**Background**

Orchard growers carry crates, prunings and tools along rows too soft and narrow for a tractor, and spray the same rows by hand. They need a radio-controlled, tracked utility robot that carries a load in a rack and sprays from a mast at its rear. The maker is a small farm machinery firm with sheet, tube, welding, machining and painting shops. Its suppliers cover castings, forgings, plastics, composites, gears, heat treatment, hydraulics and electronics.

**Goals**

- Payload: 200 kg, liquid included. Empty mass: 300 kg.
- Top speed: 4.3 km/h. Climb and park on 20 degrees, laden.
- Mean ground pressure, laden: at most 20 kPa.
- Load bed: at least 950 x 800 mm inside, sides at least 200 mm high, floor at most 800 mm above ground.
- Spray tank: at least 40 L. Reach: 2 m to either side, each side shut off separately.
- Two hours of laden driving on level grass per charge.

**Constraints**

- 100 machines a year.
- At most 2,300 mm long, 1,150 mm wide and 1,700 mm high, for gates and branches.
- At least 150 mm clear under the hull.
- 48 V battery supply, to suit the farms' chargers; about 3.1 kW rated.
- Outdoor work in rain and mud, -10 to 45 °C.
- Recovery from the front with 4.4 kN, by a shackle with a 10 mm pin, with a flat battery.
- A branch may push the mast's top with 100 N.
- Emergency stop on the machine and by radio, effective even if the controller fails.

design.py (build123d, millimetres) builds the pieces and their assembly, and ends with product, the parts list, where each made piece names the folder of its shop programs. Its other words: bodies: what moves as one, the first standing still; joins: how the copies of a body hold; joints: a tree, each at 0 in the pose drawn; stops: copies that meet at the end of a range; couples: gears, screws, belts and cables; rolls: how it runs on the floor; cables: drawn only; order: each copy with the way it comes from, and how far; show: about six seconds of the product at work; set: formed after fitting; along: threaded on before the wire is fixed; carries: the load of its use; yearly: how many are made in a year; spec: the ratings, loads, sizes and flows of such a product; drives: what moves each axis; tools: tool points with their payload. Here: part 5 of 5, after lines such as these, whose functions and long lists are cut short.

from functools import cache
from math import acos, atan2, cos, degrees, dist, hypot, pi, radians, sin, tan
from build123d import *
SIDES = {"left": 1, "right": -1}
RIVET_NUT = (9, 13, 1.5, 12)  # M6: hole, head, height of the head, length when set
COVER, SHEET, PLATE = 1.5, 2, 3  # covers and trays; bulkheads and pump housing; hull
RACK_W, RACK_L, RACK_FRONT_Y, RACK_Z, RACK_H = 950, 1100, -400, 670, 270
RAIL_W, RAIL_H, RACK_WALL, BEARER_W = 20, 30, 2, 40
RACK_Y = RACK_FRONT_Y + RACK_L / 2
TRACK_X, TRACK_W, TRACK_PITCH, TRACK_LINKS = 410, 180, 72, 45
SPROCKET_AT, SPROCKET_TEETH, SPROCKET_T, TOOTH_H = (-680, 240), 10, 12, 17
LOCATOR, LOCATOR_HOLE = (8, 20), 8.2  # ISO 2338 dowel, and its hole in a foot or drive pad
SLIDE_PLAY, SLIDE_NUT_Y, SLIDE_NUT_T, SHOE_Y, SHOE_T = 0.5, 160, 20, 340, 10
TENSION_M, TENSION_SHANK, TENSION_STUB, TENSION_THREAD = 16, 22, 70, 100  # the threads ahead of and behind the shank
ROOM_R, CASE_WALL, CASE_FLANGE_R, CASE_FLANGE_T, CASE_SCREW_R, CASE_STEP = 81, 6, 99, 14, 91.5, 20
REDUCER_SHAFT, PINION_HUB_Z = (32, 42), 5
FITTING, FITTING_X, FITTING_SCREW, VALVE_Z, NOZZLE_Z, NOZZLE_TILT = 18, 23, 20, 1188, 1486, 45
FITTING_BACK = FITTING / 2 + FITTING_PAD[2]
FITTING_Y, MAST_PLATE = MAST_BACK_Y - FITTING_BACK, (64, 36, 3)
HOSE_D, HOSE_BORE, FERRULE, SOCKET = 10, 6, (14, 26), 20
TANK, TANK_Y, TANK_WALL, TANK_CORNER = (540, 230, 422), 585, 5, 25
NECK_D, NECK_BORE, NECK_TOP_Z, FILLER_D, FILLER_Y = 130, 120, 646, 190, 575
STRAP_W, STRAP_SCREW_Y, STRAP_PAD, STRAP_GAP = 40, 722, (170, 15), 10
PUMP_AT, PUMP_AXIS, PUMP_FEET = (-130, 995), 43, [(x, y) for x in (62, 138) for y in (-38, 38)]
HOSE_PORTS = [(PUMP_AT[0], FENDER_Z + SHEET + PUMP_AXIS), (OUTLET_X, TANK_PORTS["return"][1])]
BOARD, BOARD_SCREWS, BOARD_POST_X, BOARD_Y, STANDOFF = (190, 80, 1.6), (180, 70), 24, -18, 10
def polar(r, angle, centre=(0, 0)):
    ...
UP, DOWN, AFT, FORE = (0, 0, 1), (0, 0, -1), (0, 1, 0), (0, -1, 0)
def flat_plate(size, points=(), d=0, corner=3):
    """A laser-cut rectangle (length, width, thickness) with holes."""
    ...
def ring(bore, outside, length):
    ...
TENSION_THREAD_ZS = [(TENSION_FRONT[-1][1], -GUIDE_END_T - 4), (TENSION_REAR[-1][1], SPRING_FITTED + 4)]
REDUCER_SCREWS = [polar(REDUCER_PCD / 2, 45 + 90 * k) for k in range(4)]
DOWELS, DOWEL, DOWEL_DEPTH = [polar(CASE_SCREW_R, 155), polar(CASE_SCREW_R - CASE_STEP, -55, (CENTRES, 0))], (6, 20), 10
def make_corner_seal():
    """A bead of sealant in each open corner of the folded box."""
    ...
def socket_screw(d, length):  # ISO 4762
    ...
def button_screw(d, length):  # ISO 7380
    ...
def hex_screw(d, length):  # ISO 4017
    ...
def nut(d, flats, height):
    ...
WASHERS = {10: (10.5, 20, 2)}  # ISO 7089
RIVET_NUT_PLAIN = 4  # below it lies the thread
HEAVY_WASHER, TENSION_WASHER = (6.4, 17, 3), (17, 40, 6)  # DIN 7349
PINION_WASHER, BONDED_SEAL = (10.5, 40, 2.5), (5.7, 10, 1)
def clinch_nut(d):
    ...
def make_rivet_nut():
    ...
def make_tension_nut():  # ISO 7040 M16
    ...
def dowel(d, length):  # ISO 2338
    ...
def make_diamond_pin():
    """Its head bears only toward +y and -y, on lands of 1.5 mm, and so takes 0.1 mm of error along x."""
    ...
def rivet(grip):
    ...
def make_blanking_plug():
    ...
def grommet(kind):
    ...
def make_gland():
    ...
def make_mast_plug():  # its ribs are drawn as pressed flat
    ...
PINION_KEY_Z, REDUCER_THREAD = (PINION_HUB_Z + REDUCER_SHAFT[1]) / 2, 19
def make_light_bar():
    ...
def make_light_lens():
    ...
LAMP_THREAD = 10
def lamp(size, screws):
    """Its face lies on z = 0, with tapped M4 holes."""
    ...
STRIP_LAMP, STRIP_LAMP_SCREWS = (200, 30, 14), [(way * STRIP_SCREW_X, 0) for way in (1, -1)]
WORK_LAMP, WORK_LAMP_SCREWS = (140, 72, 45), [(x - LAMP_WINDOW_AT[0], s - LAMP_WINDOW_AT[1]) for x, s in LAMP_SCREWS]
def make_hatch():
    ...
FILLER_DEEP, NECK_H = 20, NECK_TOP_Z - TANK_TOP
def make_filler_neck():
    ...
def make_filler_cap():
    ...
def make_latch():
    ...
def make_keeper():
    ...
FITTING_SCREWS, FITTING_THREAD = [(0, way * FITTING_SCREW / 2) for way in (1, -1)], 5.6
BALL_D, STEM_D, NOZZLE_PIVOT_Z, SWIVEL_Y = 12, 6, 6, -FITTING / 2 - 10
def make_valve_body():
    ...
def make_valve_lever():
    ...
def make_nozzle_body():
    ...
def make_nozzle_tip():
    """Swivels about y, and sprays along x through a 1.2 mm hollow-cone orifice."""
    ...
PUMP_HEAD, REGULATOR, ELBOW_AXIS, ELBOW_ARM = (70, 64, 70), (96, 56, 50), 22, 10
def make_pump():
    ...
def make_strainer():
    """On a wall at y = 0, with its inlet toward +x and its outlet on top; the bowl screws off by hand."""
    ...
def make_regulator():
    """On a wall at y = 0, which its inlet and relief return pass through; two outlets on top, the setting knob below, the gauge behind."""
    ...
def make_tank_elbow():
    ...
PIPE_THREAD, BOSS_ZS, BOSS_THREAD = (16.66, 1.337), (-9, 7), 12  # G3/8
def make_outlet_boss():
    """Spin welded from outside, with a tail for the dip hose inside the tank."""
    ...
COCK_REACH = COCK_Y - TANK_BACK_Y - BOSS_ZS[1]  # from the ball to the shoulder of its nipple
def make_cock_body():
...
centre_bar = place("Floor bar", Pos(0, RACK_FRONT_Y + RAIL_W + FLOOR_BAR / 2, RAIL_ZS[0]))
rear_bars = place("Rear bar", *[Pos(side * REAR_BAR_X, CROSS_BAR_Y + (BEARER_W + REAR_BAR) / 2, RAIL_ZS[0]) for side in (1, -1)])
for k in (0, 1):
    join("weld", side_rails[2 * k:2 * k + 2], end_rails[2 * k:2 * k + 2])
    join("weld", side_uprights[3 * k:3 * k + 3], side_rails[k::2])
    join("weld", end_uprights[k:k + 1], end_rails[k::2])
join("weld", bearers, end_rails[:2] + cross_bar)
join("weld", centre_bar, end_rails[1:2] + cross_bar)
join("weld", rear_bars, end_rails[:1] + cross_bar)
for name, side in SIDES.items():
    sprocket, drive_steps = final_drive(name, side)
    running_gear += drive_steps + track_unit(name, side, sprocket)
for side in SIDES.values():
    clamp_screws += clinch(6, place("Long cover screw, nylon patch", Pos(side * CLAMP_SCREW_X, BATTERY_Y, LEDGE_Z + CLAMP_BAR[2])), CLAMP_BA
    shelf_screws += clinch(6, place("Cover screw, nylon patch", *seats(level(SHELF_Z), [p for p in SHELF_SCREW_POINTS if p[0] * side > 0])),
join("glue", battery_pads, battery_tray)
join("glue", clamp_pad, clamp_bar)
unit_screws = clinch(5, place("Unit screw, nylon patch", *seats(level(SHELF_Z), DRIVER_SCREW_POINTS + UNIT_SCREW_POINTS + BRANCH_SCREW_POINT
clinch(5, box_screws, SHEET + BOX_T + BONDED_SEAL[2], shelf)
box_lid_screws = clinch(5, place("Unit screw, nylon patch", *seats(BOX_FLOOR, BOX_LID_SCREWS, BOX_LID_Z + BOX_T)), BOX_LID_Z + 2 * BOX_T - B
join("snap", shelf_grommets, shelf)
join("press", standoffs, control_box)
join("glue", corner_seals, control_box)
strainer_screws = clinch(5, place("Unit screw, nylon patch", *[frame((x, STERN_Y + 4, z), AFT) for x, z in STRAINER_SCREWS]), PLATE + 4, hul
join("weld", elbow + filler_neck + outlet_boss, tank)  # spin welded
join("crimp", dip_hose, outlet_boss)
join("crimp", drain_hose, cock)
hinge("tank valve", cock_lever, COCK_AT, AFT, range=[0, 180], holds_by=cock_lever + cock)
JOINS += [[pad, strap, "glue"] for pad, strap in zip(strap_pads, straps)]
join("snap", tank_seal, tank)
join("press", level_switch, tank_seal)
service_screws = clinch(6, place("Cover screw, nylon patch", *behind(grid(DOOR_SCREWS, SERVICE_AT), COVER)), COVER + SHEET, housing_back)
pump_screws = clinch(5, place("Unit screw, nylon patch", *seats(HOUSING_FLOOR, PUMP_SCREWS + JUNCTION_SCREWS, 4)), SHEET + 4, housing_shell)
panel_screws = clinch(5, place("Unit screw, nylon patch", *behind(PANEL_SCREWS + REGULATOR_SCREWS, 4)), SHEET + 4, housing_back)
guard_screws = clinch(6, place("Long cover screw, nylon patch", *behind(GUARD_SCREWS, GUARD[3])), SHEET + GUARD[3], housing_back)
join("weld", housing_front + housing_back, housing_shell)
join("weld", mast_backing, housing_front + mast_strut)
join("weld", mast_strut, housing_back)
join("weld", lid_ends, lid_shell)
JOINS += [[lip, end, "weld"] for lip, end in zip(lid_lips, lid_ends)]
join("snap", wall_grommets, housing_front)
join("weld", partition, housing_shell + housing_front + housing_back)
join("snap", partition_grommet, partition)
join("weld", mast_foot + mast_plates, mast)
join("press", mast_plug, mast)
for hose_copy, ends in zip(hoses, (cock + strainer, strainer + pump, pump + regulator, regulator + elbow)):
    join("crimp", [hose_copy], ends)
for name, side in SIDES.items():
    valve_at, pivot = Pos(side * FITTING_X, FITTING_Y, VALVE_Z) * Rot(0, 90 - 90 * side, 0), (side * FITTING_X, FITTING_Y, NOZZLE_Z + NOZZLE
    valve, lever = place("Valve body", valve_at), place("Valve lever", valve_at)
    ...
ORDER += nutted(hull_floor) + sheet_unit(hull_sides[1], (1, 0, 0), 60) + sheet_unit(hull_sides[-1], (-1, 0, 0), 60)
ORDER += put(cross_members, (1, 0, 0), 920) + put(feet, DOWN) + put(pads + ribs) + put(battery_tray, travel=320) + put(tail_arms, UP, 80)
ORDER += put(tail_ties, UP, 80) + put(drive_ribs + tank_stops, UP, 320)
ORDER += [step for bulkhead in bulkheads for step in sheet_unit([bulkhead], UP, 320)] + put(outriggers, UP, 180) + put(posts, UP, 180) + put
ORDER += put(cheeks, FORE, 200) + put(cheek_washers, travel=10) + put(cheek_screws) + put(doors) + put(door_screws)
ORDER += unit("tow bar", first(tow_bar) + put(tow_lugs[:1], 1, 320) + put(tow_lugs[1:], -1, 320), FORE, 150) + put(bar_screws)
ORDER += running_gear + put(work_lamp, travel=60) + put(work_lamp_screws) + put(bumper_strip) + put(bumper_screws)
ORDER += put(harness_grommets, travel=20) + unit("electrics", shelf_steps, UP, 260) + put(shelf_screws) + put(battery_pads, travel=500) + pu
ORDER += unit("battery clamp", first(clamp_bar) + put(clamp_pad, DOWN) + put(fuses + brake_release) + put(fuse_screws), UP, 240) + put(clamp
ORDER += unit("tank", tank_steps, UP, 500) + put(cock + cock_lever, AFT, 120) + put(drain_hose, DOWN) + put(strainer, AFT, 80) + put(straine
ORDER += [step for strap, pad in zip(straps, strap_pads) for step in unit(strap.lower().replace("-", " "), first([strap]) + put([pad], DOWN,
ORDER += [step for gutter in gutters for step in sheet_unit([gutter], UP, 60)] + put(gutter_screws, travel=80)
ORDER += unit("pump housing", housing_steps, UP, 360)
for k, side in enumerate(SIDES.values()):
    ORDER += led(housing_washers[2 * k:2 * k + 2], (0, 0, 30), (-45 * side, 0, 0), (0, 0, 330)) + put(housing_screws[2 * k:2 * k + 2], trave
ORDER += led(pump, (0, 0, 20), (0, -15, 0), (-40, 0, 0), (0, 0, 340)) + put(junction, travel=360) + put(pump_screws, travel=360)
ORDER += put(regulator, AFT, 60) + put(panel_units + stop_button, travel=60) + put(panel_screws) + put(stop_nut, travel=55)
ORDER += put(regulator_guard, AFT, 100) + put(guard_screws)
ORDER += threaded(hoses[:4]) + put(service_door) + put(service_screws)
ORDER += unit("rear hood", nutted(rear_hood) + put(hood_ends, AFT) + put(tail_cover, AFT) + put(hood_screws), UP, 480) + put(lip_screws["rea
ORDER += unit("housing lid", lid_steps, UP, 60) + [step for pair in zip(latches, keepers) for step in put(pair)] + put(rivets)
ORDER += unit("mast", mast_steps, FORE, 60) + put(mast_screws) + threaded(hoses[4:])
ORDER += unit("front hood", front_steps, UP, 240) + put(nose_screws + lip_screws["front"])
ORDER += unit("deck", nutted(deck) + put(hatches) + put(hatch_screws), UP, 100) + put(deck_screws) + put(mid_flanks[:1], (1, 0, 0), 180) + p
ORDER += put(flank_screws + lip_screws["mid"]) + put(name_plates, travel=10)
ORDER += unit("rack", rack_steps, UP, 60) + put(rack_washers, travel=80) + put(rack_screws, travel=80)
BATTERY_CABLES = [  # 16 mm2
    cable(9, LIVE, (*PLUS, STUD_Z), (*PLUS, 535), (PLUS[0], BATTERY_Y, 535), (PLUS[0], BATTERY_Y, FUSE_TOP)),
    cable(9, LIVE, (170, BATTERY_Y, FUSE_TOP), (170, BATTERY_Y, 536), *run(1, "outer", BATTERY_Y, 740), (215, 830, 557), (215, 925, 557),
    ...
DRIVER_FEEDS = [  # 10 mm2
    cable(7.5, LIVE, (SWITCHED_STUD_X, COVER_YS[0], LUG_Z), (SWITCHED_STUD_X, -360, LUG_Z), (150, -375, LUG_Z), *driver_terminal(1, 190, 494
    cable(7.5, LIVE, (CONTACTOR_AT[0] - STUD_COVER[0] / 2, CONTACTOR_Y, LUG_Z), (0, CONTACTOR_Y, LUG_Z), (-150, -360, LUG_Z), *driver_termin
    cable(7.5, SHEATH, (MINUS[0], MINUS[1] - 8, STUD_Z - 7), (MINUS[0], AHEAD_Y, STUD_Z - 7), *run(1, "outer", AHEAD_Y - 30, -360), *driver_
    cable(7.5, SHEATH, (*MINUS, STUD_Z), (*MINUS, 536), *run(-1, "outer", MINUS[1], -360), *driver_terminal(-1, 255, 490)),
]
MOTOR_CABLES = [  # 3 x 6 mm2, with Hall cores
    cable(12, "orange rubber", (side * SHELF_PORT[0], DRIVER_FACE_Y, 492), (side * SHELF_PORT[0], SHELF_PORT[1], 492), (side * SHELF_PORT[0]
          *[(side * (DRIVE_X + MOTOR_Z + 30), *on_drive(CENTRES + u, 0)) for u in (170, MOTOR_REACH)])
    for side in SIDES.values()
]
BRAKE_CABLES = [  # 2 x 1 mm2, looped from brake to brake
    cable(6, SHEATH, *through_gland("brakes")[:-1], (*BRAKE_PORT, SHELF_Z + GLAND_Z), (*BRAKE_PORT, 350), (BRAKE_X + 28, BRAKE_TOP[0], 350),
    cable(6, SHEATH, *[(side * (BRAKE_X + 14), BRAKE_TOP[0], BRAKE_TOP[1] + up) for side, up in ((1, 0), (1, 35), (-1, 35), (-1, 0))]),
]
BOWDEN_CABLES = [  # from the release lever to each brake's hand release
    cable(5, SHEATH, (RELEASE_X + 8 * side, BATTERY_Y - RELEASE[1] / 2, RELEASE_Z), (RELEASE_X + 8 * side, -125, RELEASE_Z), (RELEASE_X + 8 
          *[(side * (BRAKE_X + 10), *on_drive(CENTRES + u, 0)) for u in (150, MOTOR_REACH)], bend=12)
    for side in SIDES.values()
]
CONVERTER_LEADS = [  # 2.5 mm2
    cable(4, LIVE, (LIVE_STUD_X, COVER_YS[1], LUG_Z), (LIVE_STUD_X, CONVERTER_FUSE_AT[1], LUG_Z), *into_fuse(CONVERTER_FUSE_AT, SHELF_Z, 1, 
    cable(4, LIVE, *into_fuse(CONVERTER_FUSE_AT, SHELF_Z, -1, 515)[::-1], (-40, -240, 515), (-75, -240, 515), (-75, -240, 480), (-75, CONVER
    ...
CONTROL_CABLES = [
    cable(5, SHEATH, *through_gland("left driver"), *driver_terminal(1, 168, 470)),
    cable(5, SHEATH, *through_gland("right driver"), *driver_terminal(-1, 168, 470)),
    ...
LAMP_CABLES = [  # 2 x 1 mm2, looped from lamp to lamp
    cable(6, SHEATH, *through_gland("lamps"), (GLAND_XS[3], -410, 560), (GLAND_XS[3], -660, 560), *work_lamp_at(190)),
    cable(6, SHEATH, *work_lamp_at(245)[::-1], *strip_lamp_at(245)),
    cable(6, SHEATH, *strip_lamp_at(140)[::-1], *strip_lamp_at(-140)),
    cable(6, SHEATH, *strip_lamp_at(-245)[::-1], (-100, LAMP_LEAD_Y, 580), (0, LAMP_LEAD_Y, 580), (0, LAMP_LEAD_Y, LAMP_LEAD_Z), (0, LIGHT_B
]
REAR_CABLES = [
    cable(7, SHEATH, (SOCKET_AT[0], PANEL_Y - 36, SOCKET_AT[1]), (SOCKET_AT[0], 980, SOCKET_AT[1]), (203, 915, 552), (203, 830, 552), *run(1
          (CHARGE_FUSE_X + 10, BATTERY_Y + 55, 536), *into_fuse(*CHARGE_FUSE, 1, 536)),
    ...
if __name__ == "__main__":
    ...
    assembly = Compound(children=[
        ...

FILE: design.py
        *placed("Stop button nut", nut(22, 28, 6)),  # Stop button nut
        *placed("Light bar", make_light_bar()),  # Light bar
        *placed("Light bar lens", make_light_lens()),  # Light bar lens
        *placed("Strip lamp", lamp(STRIP_LAMP, STRIP_LAMP_SCREWS)),  # Strip lamp
        *placed("Work lamp", lamp(WORK_LAMP, WORK_LAMP_SCREWS)),  # Work lamp
        *placed("Hatch", make_hatch()),  # Hatch
        *placed("Filler neck", make_filler_neck()),  # Filler neck
        *placed("Filler cap", make_filler_cap()),  # Filler cap
        *placed("Tank elbow", make_tank_elbow()),  # Tank elbow
        *placed("Level switch", make_level_switch()),  # Level switch
        *placed("Tank seal", make_tank_seal()),  # Tank seal
        *placed("Outlet boss", make_outlet_boss()),  # Outlet boss
        *placed("Tank valve body", make_cock_body()),  # Tank valve body
        *placed("Tank valve lever", make_cock_lever()),  # Tank valve lever
        *placed("Strap pad", flat_plate((STRAP_W, *STRAP_PAD))),  # Strap pad
        *placed("Corner seal", make_corner_seal()),  # Corner seal
        *placed("Pump", make_pump()),  # Pump
        *placed("Strainer", make_strainer()),  # Strainer
        *placed("Regulator", make_regulator()),  # Regulator
        *placed("Valve body", make_valve_body()),  # Valve body
        *placed("Valve lever", make_valve_lever()),  # Valve lever
        *placed("Nozzle body", make_nozzle_body()),  # Nozzle body
        *placed("Nozzle tip", make_nozzle_tip()),  # Nozzle tip
        *placed("Dip hose", make_dip_hose()),  # Dip hose
        *placed("Drain hose", make_drain_hose()),  # Drain hose
        *placed("Tank hose", make_tank_hose()),  # Tank hose
        *placed("Suction hose", make_suction_hose()),  # Suction hose
        *placed("Pressure hose", make_pressure_hose()),  # Pressure hose
        *placed("Return hose", make_return_hose()),  # Return hose
        *placed("Left feed hose", make_left_feed_hose()),  # Left feed hose
        *placed("Right feed hose", make_right_feed_hose()),  # Right feed hose
        *placed("Nozzle hose", make_nozzle_hose()),  # Nozzle hose
        *placed("Latch", make_latch()),  # Latch
        *placed("Latch keeper", make_keeper()),  # Latch keeper
        *placed("Mast plug", make_mast_plug()),  # Mast plug
        *placed("Blanking plug", make_blanking_plug()),  # Blanking plug
        *placed("Lead grommet", grommet("lead")),  # Lead grommet
        *placed("Small grommet", grommet("hose")),  # Small grommet
        *placed("Large grommet", grommet("cable")),  # Large grommet
        *placed("Gland", make_gland()),  # Gland
        *placed("Gland nut", nut(16, 20, 4)),  # Gland nut
        *placed("Standoff", ring(3, 4.2, STANDOFF)),  # Standoff
        *placed("Dowel", dowel(*DOWEL)),  # Dowel
        *placed("Locating dowel", dowel(*LOCATOR)),  # Locating dowel
        *placed("Diamond pin", make_diamond_pin()),  # Diamond pin
        *placed("Rivet nut", make_rivet_nut()),  # Rivet nut
        *placed("Rivet", rivet(2 * SHEET)),  # Rivet
        *placed("Clinch nut M5", clinch_nut(5)),  # Clinch nut M5
        *placed("Clinch nut M6", clinch_nut(6)),  # Clinch nut M6
        *placed("Washer M10", ring(*WASHERS[10])),  # Washer M10
        *placed("Tension washer", ring(*TENSION_WASHER)),  # Tension washer
        *placed("Heavy washer", ring(*HEAVY_WASHER)),  # Heavy washer
        *placed("Bonded seal", ring(*BONDED_SEAL)),  # Bonded seal
        *placed("Pinion washer", ring(*PINION_WASHER)),  # Pinion washer
        *placed("Tension nut", make_tension_nut()),  # Tension nut
        *placed("Seat nut, thread lock", nut(TENSION_M, 24, 8)),  # Seat nut, thread lock
        *placed("Small screw, nylon patch", button_screw(4, 8)),  # Small screw, nylon patch
        *placed("Long small screw, nylon patch", button_screw(4, 10)),  # Long small screw, nylon patch
        *placed("Unit screw, nylon patch", button_screw(5, 10)),  # Unit screw, nylon patch
        *placed("Hatch screw, nylon patch", button_screw(5, 20)),  # Hatch screw, nylon patch
        *placed("Cover screw, nylon patch", button_screw(6, 12)),  # Cover screw, nylon patch
        *placed("Long cover screw, nylon patch", button_screw(6, 16)),  # Long cover screw, nylon patch
        *placed("Housing screw, nylon patch", button_screw(6, 20)),  # Housing screw, nylon patch
        *placed("Pinion screw, thread lock", button_screw(10, 16)),  # Pinion screw, thread lock
        *placed("Axle screw, thread lock", button_screw(10, 25)),  # Axle screw, thread lock
        *placed("Board screw, nylon patch", socket_screw(3, 6)),  # Board screw, nylon patch
        *placed("Case screw, thread lock", socket_screw(6, 25)),  # Case screw, thread lock
        *placed("Rack screw, thread lock", socket_screw(10, 16)),  # Rack screw, thread lock
        *placed("Reducer screw, thread lock", socket_screw(10, 25)),  # Reducer screw, thread lock
        *placed("Drive screw, thread lock", hex_screw(10, 25)),  # Drive screw, thread lock
        *placed("Saddle screw, thread lock", socket_screw(10, 20)),  # Saddle screw, thread lock
        *placed("End screw, thread lock", hex_screw(12, 30)),  # End screw, thread lock
    ])

YELLOW, RED, BLACK, GREY, ZINC, RUBBER = "#f4ad1c paint", "#d21e35 paint", "black paint", "grey paint", "zinc steel", "black rubber"
S235, S355, DC01, C45 = "mild steel S235", "structural steel S355", "steel DC01", "steel C45"
FREE_CUTTING, GEAR_STEEL, STAINLESS = "free-cutting steel 11SMnPb30", "case-hardening steel 16MnCr5", "stainless steel 316"
ALLOY_STEEL, AL_SHEET, EPDM = "alloy steel 42CrMo4", "aluminium 5052-H32", "rubber EPDM"
GEARMOTOR = "planetary gearbox 20:1 with brushless motor 48 V 1500 W 3000 rpm, Hall encoder and spring-applied brake 6 N m, 12 V 20 W, with hand release"
WHEEL_BEARING, OUTPUT_BEARING = "sealed ball bearing 6204-2RS, 20 x 47 x 14", "ball bearing 6207, 35 x 72 x 17"
LIGHT_BAR_UNIT = "LED light bar 12 V 36 W, 300 mm, with end brackets"
COCK_UNIT = "three-way L-port ball valve DN6 with a long G3/8 nipple and crimp ferrules"
VALVE_UNIT = "quarter-turn ball valve DN6 with crimp ferrules"
NOZZLE_UNIT = "friction swivel spray nozzle, hollow cone 1.2 mm, with screen and anti-drip valve"
LATCH_UNIT = "toggle latch with keeper, 60 mm"
COARSE = {4: 0.7, 6: 1, 10: 1.5, 16: 2}


def tapped(d, points, z0, z1, pitch=None, male=False):
    return [{"male": male, "d": d, "pitch": pitch or COARSE[d], "from": [*p, z0], "to": [*p, z1]} for p in points]


def made(folder, material, finish, threads=None):
    return {"folder": folder, "material": material, "finish": finish, **({"threads": threads} if threads else {})}


def bought(what, finish, material, grams, threads=None):
    return {"bought": what, "finish": finish, "material": material, "grams": grams, **({"threads": threads} if threads else {})}


def spray_hose(grams):
    return {**bought("reinforced spray hose 6 x 10, 20 bar", RUBBER, EPDM, grams), "tube": HOSE_D}


SLIDE_THREAD = tapped(TENSION_M, [(0, 0)], 0, SLIDE_NUT_T)
TENSION_THREADS = [thread for zs in TENSION_THREAD_ZS for thread in tapped(TENSION_M, [(0, 0)], *zs, male=True)]
COCK_THREAD = [{"male": True, "d": PIPE_THREAD[0], "pitch": PIPE_THREAD[1], "from": [0, -COCK_REACH, 0], "to": [0, 2 - COCK_REACH - BOSS_THREAD, 0]}]
FITTING_THREADS = [{"male": False, "d": 4, "pitch": 0.7, "from": [x, FITTING_BACK, z], "to": [x, FITTING_BACK - FITTING_THREAD, z]} for x, z in FITTING_SCREWS]
TURN = SPROCKET_TEETH * TRACK_PITCH  # the way that one turn of the sprockets covers


def spray_line(name, side):
    """From the pump's outlet through one valve to just behind its nozzle's orifice."""
    reach, z = polar(30, NOZZLE_TILT), NOZZLE_Z + NOZZLE_PIVOT_Z
    return {"of": "water", "bar": 6, "in": [*PUMP_AT, HOSE_PORTS[0][1] + PUMP_HEAD[2] / 2], "out": [side * (FITTING_X + reach[0]), FITTING_Y + SWIVEL_Y, z + reach[1]],
            "open": {f"{name} valve": 0}, "shut": {f"{name} valve": 90}, "bore": 3}


SUCTION_LINE = {"of": "water", "bar": 0.5, "in": [COCK_AT[0], TANK_Y, DIP_Z + 5], "out": [PUMP_AT[0], PUMP_AT[1] - PUMP_HEAD[1] / 2, HOSE_PORTS[0][1]],
                "open": {"tank valve": 0}, "shut": {"tank valve": 90}, "bore": 5}

product = {
    "name": "Tracked agricultural utility robot",
    "yearly": 100,
    "pieces": {
        "Hull floor": made("hull_floor", S235, YELLOW),
        "Left hull side": made("left_hull_side", S235, YELLOW),
        "Right hull side": made("right_hull_side", S235, YELLOW),
        "Cross member": made("cross_member", S235, BLACK),
        "Cross foot": made("cross_foot", S235, BLACK),
        "Bulkhead": made("bulkhead", DC01, YELLOW),
        "Gutter": made("gutter", DC01, YELLOW),
        "Outrigger": made("outrigger", S235, YELLOW),
        "Tail arm": made("tail_arm", S235, YELLOW),
        "Tail tie": made("tail_tie", S235, YELLOW),
        "Tank stop": made("tank_stop", S235, YELLOW),
        "Front drive rib": made("front_drive_rib", S235, YELLOW),
        "Rear drive rib": made("rear_drive_rib", S235, YELLOW),
        "Battery tray": made("battery_tray", DC01, YELLOW),
        "Post": made("post", S235, YELLOW),
        "Post cap": made("post_cap", S235, YELLOW),
        "Drive pad": made("drive_pad", S235, YELLOW),
        "Hull rib": made("hull_rib", S235, YELLOW),
        "Side door": made("side_door", DC01, BLACK),
        "Cheek": made("cheek", S235, RED),
        "Tow bar": made("tow_bar", S355, RED),
        "Tow lug": made("tow_lug", S235, RED),
        "Bumper strip": made("bumper_strip", S235, RED),
        "Bonnet": made("bonnet", DC01, YELLOW),
        "Facet": made("facet", DC01, YELLOW),
        "Left front flank": made("left_front_flank", DC01, YELLOW),
        "Right front flank": made("right_front_flank", DC01, YELLOW),
        "Left fender tip": made("left_fender_tip", DC01, YELLOW),
        "Right fender tip": made("right_fender_tip", DC01, YELLOW),
        "Left mid flank": made("left_mid_flank", DC01, YELLOW),
        "Right mid flank": made("right_mid_flank", DC01, YELLOW),
        "Deck": made("deck", DC01, YELLOW),
        "Rear hood": made("rear_hood", DC01, YELLOW),
        "Hood end": made("hood_end", DC01, YELLOW),
        "Tail cover": made("tail_cover", DC01, YELLOW),
        "Name plate": made("name_plate", AL_SHEET, "#3c3c48 paint"),
        "Side rail": made("side_rail", S235, RED),
        "End rail": made("end_rail", S235, RED),
        "Upright": made("upright", S235, RED),
        "Bearer": made("bearer", S235, RED),
        "Floor bar": made("floor_bar", S235, RED),
        "Rear bar": made("rear_bar", S235, RED),
        "Track beam": made("track_beam", S235, BLACK),
        "Beam cap": made("beam_cap", S235, BLACK),
        "Saddle": made("saddle", S235, BLACK),
        "Carrier post": made("carrier_post", S235, BLACK),
        "Wheel axle": made("wheel_axle", S355, BLACK),
        "Carrier axle": made("carrier_axle", S355, BLACK),
        "Guide": made("guide", S235, BLACK),
        "Guide end": made("guide_end", S235, BLACK),
        "Slide": made("slide", S235, RED),
        "Slide shoe": made("slide_shoe", S235, RED),
        "Slide nut": made("slide_nut", S235, RED, SLIDE_THREAD),
        "Yoke": made("yoke", S235, RED),
        "Fork arm": made("fork_arm", S235, RED),
        "Tension screw": made("tension_screw", C45, ZINC, TENSION_THREADS),
        "Spring seat": made("spring_seat", S235, ZINC),
        "Idler": made("idler", "cast iron", BLACK),
        "Idler axle": made("idler_axle", C45, ZINC),
        "Idler spacer": made("idler_spacer", FREE_CUTTING, ZINC),
        "Road wheel": made("road_wheel", "PA6-GF30", "black plastic"),
        "Carrier roller": made("carrier_roller", "PA6", "#eee8b4 plastic"),
        "Drive plate": made("drive_plate", "aluminium 6061-T6", BLACK),
        "Gear case": made("gear_case", "aluminium A356", BLACK),
        "Output shaft": made("output_shaft", ALLOY_STEEL, "steel"),
        "Gear wheel": made("gear_wheel", GEAR_STEEL, "steel"),
        "Pinion": made("pinion", GEAR_STEEL, "steel"),
        "Sprocket hub": made("sprocket_hub", C45, "blackened steel"),
        "Sprocket": made("sprocket", ALLOY_STEEL, BLACK),
        "End washer": made("end_washer", S235, ZINC),
        "Housing front": made("housing_front", DC01, YELLOW),
        "Housing back": made("housing_back", DC01, YELLOW),
        "Housing shell": made("housing_shell", DC01, YELLOW),
        "Partition": made("partition", DC01, YELLOW),
        "Lid end": made("lid_end", DC01, YELLOW),
        "Lid shell": made("lid_shell", DC01, YELLOW),
        "Lid lip": made("lid_lip", DC01, YELLOW),
        "Mast": made("mast", S235, YELLOW),
        "Mast foot": made("mast_foot", S235, YELLOW),
        "Mast backing": made("mast_backing", S235, YELLOW),
        "Mast strut": made("mast_strut", S235, YELLOW),
        "Mast plate": made("mast_plate", S235, YELLOW),
        "Regulator guard": made("regulator_guard", S235, YELLOW),
        "Tank": made("tank", "HDPE", "#e4e4dc plastic"),
        "Tank strap": made("tank_strap", DC01, ZINC),
        "Shelf": made("shelf", AL_SHEET, "aluminium"),
        "Control box": made("control_box", AL_SHEET, GREY),
        "Box lid": made("box_lid", AL_SHEET, GREY),
        "Box gasket": made("box_gasket", "foam", RUBBER),
        "Control board": made("control_board", "FR4", "green plastic"),
        "Battery pad": made("battery_pad", EPDM, RUBBER),
        "Clamp pad": made("clamp_pad", "foam", RUBBER),
        "Clamp bar": made("clamp_bar", S235, ZINC),
        "Track": bought("rubber track 180 x 72 x 45 links, steel cords and core bars", RUBBER, "rubber NR", 16000),
        "Reducer case": bought(GEARMOTOR, "aluminium", "steel", 4300, tapped(10, REDUCER_SCREWS, 0, -REDUCER_THREAD)),
        "Reducer output": bought(GEARMOTOR, "steel", "steel", 2100, tapped(10, [(0, 0)], REDUCER_SHAFT[1], REDUCER_SHAFT[1] - REDUCER_THREAD)),
        "Motor stator": bought(GEARMOTOR, BLACK, "aluminium", 4400),
        "Motor rotor": bought(GEARMOTOR, "steel", "steel", 2200),
        "Motor brake": bought(GEARMOTOR, GREY, "steel", 1400),
        "Wheel bearing inner ring": bought(WHEEL_BEARING, "steel", "steel", 36),
        "Wheel bearing outer ring": bought(WHEEL_BEARING, "steel", "steel", 70),
        "Output bearing inner ring": bought(OUTPUT_BEARING, "steel", "steel", 100),
        "Output bearing outer ring": bought(OUTPUT_BEARING, "steel", "steel", 190),
        "Shaft seal": bought("double-lip shaft seal DIN 3760 AS 40 x 62 x 10", RUBBER, "rubber NBR", 24),
        "Seal sleeve": bought("hardened and ground inner ring IR 35 x 40 x 17", "steel", "steel", 39),
        "Breather": bought("breather plug M10 x 1", "brass", "brass", 12, tapped(10, [(0, 0)], 0, -CASE_WALL, 1, True)),
        "Case plug": bought("socket plug DIN 906 M10 x 1", ZINC, "steel", 4, tapped(10, [(0, 0)], 0, -8, 1, True)),
        "Gear key": bought("parallel key DIN 6885 B 14 x 9 x 30", "steel", "steel", 30),
        "Hub key": bought("parallel key DIN 6885 A 10 x 8 x 50", "steel", "steel", 30),
        "Pinion key": bought("parallel key DIN 6885 A 10 x 8 x 36", "steel", "steel", 21),
        "Circlip": bought("circlip DIN 471 20 x 1.2", "blackened steel", "spring steel", 1.5),
        "Hub cap": bought("snap-in hub dust cap, 47 mm", "dark grey plastic", "PP", 8),
        "Roller guard": bought("snap-in bearing guard, 47 mm, bore 21", "#eee8b4 plastic", "PP", 3),
        "Recoil spring": bought("die spring ISO 10243 50 x 254, heavy load, 89 N/mm, free length 254", RED, "spring steel", 1500),
        "Battery": bought("LiFePO4 battery pack 48 V 60 Ah with BMS protection and thermistor, IP67 plug terminals and two handles", "#2a4f9a plastic", "ABS", 27000),
        "Main fuse": bought("bolt-down fuse 100 A 58 V in a sealed holder IP67", "black plastic", "PBT-GF30", 110),
        "Converter fuse": bought("blade fuse 10 A 58 V in a sealed holder IP67", "black plastic", "PBT-GF30", 35),
        "Charge fuse": bought("sealed two-pole terminal block IP67 with blade fuse 20 A 58 V", "black plastic", "PBT-GF30", 40),
        "Contactor": bought("sealed DC contactor 48 V 150 A IP67, normally open, 12 V coil, with terminal cover and a precharge stage that the coil supply switches", "black plastic", "PBT-GF30", 450),
        "Brake release": bought("spring-return hand lever for two Bowden cables, with an eye for a cord and sealed interlock switch 3 A", "#c0281e plastic", "PA6-GF30", 240),
        "Converter": bought("DC-DC converter 48 V to 12 V 20 A, potted IP67", "aluminium", "aluminium", 330),
        "Motor driver": bought("brushless motor driver 48 V, 40 A rated, 80 A peak, Hall inputs, potted IP67", BLACK, "aluminium", 1300),
        "Junction box": bought("sealed junction box, 10 terminals, 15 A", "grey plastic", "PC", 70),
        "Radio receiver": bought("2.4 GHz radio receiver IP66, 12 V, SBUS, with stop relay 3 A and aerial", "black plastic", "ASA", 70),
        "Isolator": bought("battery isolator switch 48 V 150 A IP67, with terminal cap", "#c0281e plastic", "PBT-GF30", 180),
        "Charge socket": bought("charge socket 58 V 20 A with cap", "black plastic", "PA6", 70),
        "Emergency stop button": bought("emergency stop button, 22 mm, latching, normally closed, 6 A", "#c0281e plastic", "PA6", 50, tapped(22, [(0, 0)], 0, -16, 1.5, True)),
        "Stop button nut": bought("panel nut M22 x 1.5", "black plastic", "PA6", 4, tapped(22, [(0, 0)], 0, 6, 1.5)),
        "Light bar": bought(LIGHT_BAR_UNIT, BLACK, "aluminium", 480),
        "Light bar lens": bought(LIGHT_BAR_UNIT, "#c8d2d8 plastic", "PC", 20),
        "Strip lamp": bought("LED strip lamp 12 V 4 W", "dark grey plastic", "PC", 90, tapped(4, STRIP_LAMP_SCREWS, 0, LAMP_THREAD)),
        "Work lamp": bought("flush LED work lamp 12 V 12 W", "#2c3034 plastic", "aluminium", 330, tapped(4, WORK_LAMP_SCREWS, 0, LAMP_THREAD)),
        "Hatch": bought("screw-in inspection hatch, 160 mm", "#b01e2d plastic", "ASA", 220),
        "Filler neck": bought("spin-weld filler neck, 120 mm thread", "black plastic", "HDPE", 110, tapped(NECK_BORE, [(0, 0)], NECK_H, NECK_H - FILLER_DEEP - 8, 4)),
        "Filler cap": bought("vented tank lid, 120 mm thread", "black plastic", "PP", 170, tapped(NECK_BORE, [(0, 0)], 0, -FILLER_DEEP, 4, True)),
        "Tank elbow": bought("spin-weld tank elbow for 10 mm hose", "black plastic", "HDPE", 18),
        "Level switch": bought("side-mount float level switch 50 V 0.5 A", "black plastic", "PP", 25),
        "Tank seal": bought("top-hat tank grommet 17 x 20 x 5", RUBBER, EPDM, 3),
        "Outlet boss": bought("spin-weld tank boss G3/8 with dip hose tail", "black plastic", "HDPE", 10, tapped(PIPE_THREAD[0], [(0, 0)], BOSS_ZS[1], BOSS_ZS[1] - BOSS_THREAD, PIPE_THREAD[1])),
        "Tank valve body": bought(COCK_UNIT, "black plastic", "PP-GF30", 60, COCK_THREAD),
        "Tank valve lever": bought(COCK_UNIT, "#e08a30 plastic", "PP-GF30", 10),
        "Strap pad": bought("self-adhesive EPDM sponge strip 40 x 15", RUBBER, "foam", 14),
        "Corner seal": bought("polyurethane seam sealant", "grey rubber", "rubber", 1),
        "Pump": bought("diaphragm pump 12 V 54 W, 5.1 L/min, 7 bar, sealed motor with suppressor", "black plastic", "PP", 1400),
        "Strainer": bought("bowl strainer, 50 mesh, with wall flange and crimp ferrules", "grey plastic", "PP", 110),
        "Regulator": bought("pressure regulating valve 2 to 6 bar with relief return, gauge and wall flange", "black plastic", "PP-GF30", 380),
        "Valve body": bought(VALVE_UNIT, "stainless steel", STAINLESS, 130, FITTING_THREADS),
        "Valve lever": bought(VALVE_UNIT, "#e08a30 paint", STAINLESS, 20),
        "Nozzle body": bought(NOZZLE_UNIT, "stainless steel", STAINLESS, 80, FITTING_THREADS),
        "Nozzle tip": bought(NOZZLE_UNIT, "brass", "brass", 35),
        "Dip hose": spray_hose(10),
        "Drain hose": spray_hose(4),
        "Tank hose": spray_hose(10),
        "Suction hose": spray_hose(17),
        "Pressure hose": spray_hose(20),
        "Return hose": spray_hose(32),
        "Left feed hose": spray_hose(34),
        "Right feed hose": spray_hose(34),
        "Nozzle hose": spray_hose(15),
        "Latch": bought(LATCH_UNIT, "stainless steel", STAINLESS, 30),
        "Latch keeper": bought(LATCH_UNIT, "stainless steel", STAINLESS, 10),
        "Mast plug": bought("ribbed tube plug 25 x 25", "#e0a030 plastic", "LDPE", 4),
        "Blanking plug": bought("snap-in blanking plug 22 mm", "black plastic", "LDPE", 1),
        "Lead grommet": bought("open grommet 10 x 16 x 1.5", RUBBER, EPDM, 1),
        "Small grommet": bought("open grommet 16 x 22 x 2", RUBBER, EPDM, 2),
        "Large grommet": bought("open grommet 32 x 40 x 2", RUBBER, EPDM, 5),
        "Gland": {"bought": "GLAND M16"},
        "Gland nut": bought("gland lock nut M16 x 1.5", "black plastic", "PA6", 2, tapped(16, [(0, 0)], 0, 4, 1.5)),
        "Standoff": {"bought": "STANDOFF M3x10"},
        "Dowel": {"bought": "ISO2338 6x20"},
        "Locating dowel": {"bought": "ISO2338 8x20"},
        "Diamond pin": bought("diamond locating pin 6 x 20, head 5.95, hardened", "steel", "steel", 4),
        "Rivet nut": {**bought("blind rivet nut M6, flat head, grip 0.5 to 3", ZINC, "steel", 4, tapped(6, [(0, 0)], -RIVET_NUT_PLAIN, -RIVET_NUT[3])), "set": True},
        "Rivet": {"bought": "RIVET 4x4"},
        "Clinch nut M5": {"bought": "CLINCH M5"},
        "Clinch nut M6": {"bought": "CLINCH M6"},
        "Washer M10": {"bought": "ISO7089 M10"},
        "Tension washer": bought("heavy washer DIN 7349 M16", ZINC, "steel", 48),
        "Heavy washer": bought("heavy washer DIN 7349 M6", ZINC, "steel", 5),
        "Bonded seal": bought("bonded sealing washer M5", ZINC, "steel", 0.4),

        "Pinion washer": bought("large washer 10.5 x 40 x 2.5", ZINC, "steel", 23),
        "Tension nut": {"bought": "ISO7040 M16"},
        "Seat nut, thread lock": {"bought": "ISO4035 M16"},
        "Small screw, nylon patch": {"bought": "ISO7380 M4x8"},
        "Long small screw, nylon patch": {"bought": "ISO7380 M4x10"},
        "Unit screw, nylon patch": {"bought": "ISO7380 M5x10"},
        "Hatch screw, nylon patch": {"bought": "ISO7380 M5x20"},
        "Cover screw, nylon patch": {"bought": "ISO7380 M6x12"},
        "Long cover screw, nylon patch": {"bought": "ISO7380 M6x16"},
        "Housing screw, nylon patch": {"bought": "ISO7380 M6x20"},
        "Pinion screw, thread lock": {"bought": "ISO7380 M10x16"},
        "Axle screw, thread lock": {"bought": "ISO7380 M10x25"},
        "Board screw, nylon patch": {"bought": "ISO4762 M3x6"},
        "Case screw, thread lock": {"bought": "ISO4762 M6x25"},
        "Rack screw, thread lock": {"bought": "ISO4762 M10x16"},
        "Reducer screw, thread lock": {"bought": "ISO4762 M10x25"},
        "Drive screw, thread lock": {"bought": "ISO4017 M10x25"},
        "Saddle screw, thread lock": {"bought": "ISO4762 M10x20"},
        "End screw, thread lock": {"bought": "ISO4017 M12x30"},
    },
    "bodies": BODIES,
    "joins": JOINS,
    "joints": JOINTS,
    "couples": COUPLES,
    "stops": STOPS,
    "drives": DRIVES,
    "rolls": {"along": FORE, "wheels": []},
    "tools": [{"on": "Floor bar-2", "at": [0, RACK_Y, RACK_Z + RAIL_H], "payload_kg": 200}],
    "carries": [{"on": bearers + cross_bar + centre_bar + rear_bars, "newtons": 2000}],
    # 48 V: battery, 60 Ah -> 100 A fuse -> isolator -> contactor -> two motor drivers, 35 A rated and 70 A peak each; 16 and 10 mm2.
    #   Each driver runs its motor and reads its Hall encoder through one motor cable, and takes speed, direction and enable
    #   from the control board (J2, J3). The charge socket goes through a 20 A fuse to the charge port of the battery's BMS.
    # 12 V: converter, 20 A, fed through a 10 A fuse ahead of the contactor -> control board (J1, 30 A) -> four fused branches:
    #   pump, 4.5 A (F1 7.5 A, relay K1, J6, rear harness, junction box); lamps, 4.7 A (F2 7.5 A, J5);
    #   both brakes, 3.3 A (F3 5 A, relay K2, J8); controller, radio receiver and stop loop, 0.7 A (F4 2 A).
    # Stop loop (J6): stop button, the receiver's own stop relay (it opens at the remote's stop or on loss of radio) and the brake release's
    #   switch, in series, feed the coils of contactor (J4), K1 and K2, 0.6 A. K2's contacts carry the brakes' supply and both drivers' enable:
    #   when the loop opens, the drives are cut, the pump stops and the brakes fall in, whatever the controller does.
    #   They give 6 x 30 = 180 N m at each sprocket; parking on 20 degrees, fully laden, takes 106.
    # 5 V: regulator on the board, 20 mA -> controller, enable lines and tank level switch (J6). Q5 lifts the receiver's 3.3 V SBUS (J6) to 5 V.
    "cables": BATTERY_CABLES + DRIVER_FEEDS + MOTOR_CABLES + BRAKE_CABLES + BOWDEN_CABLES + CONVERTER_LEADS + CONTROL_CABLES + LAMP_CABLES + REAR_CABLES,
    "order": ORDER,
    "show": [
        {"light": True, "seconds": 0.3},
        {"move": {"left nozzle": 35, "right nozzle": 35}, "seconds": 0.7},
        {"move": {"roll": 2 * TURN, "left sprocket": 720, "right sprocket": 720}, "seconds": 2.4, "steady": True},
        {"move": {"left valve": 90, "right valve": 90, "left nozzle": -20, "right nozzle": -20}, "seconds": 0.7},
        {"move": {"left sprocket": 900, "right sprocket": 540}, "seconds": 0.7},
        {"move": {"roll": TURN, "left sprocket": 540, "right sprocket": 180}, "seconds": 1.2},
    ],
    "spec": {
        "grams": 300000,
        "use": "outdoor",
        "celsius": [-10, 45],
        "volts": 48,
        "watts": 3100,
        "flows": [spray_line(name, side) for name, side in SIDES.items()] + [SUCTION_LINE],
        "loads": [{"joint": f"{name} sprocket", "newton_metres": 250} for name in SIDES] + [{"on": tow_lugs[0], "newtons": 4400, "way": FORE}],
    },
}
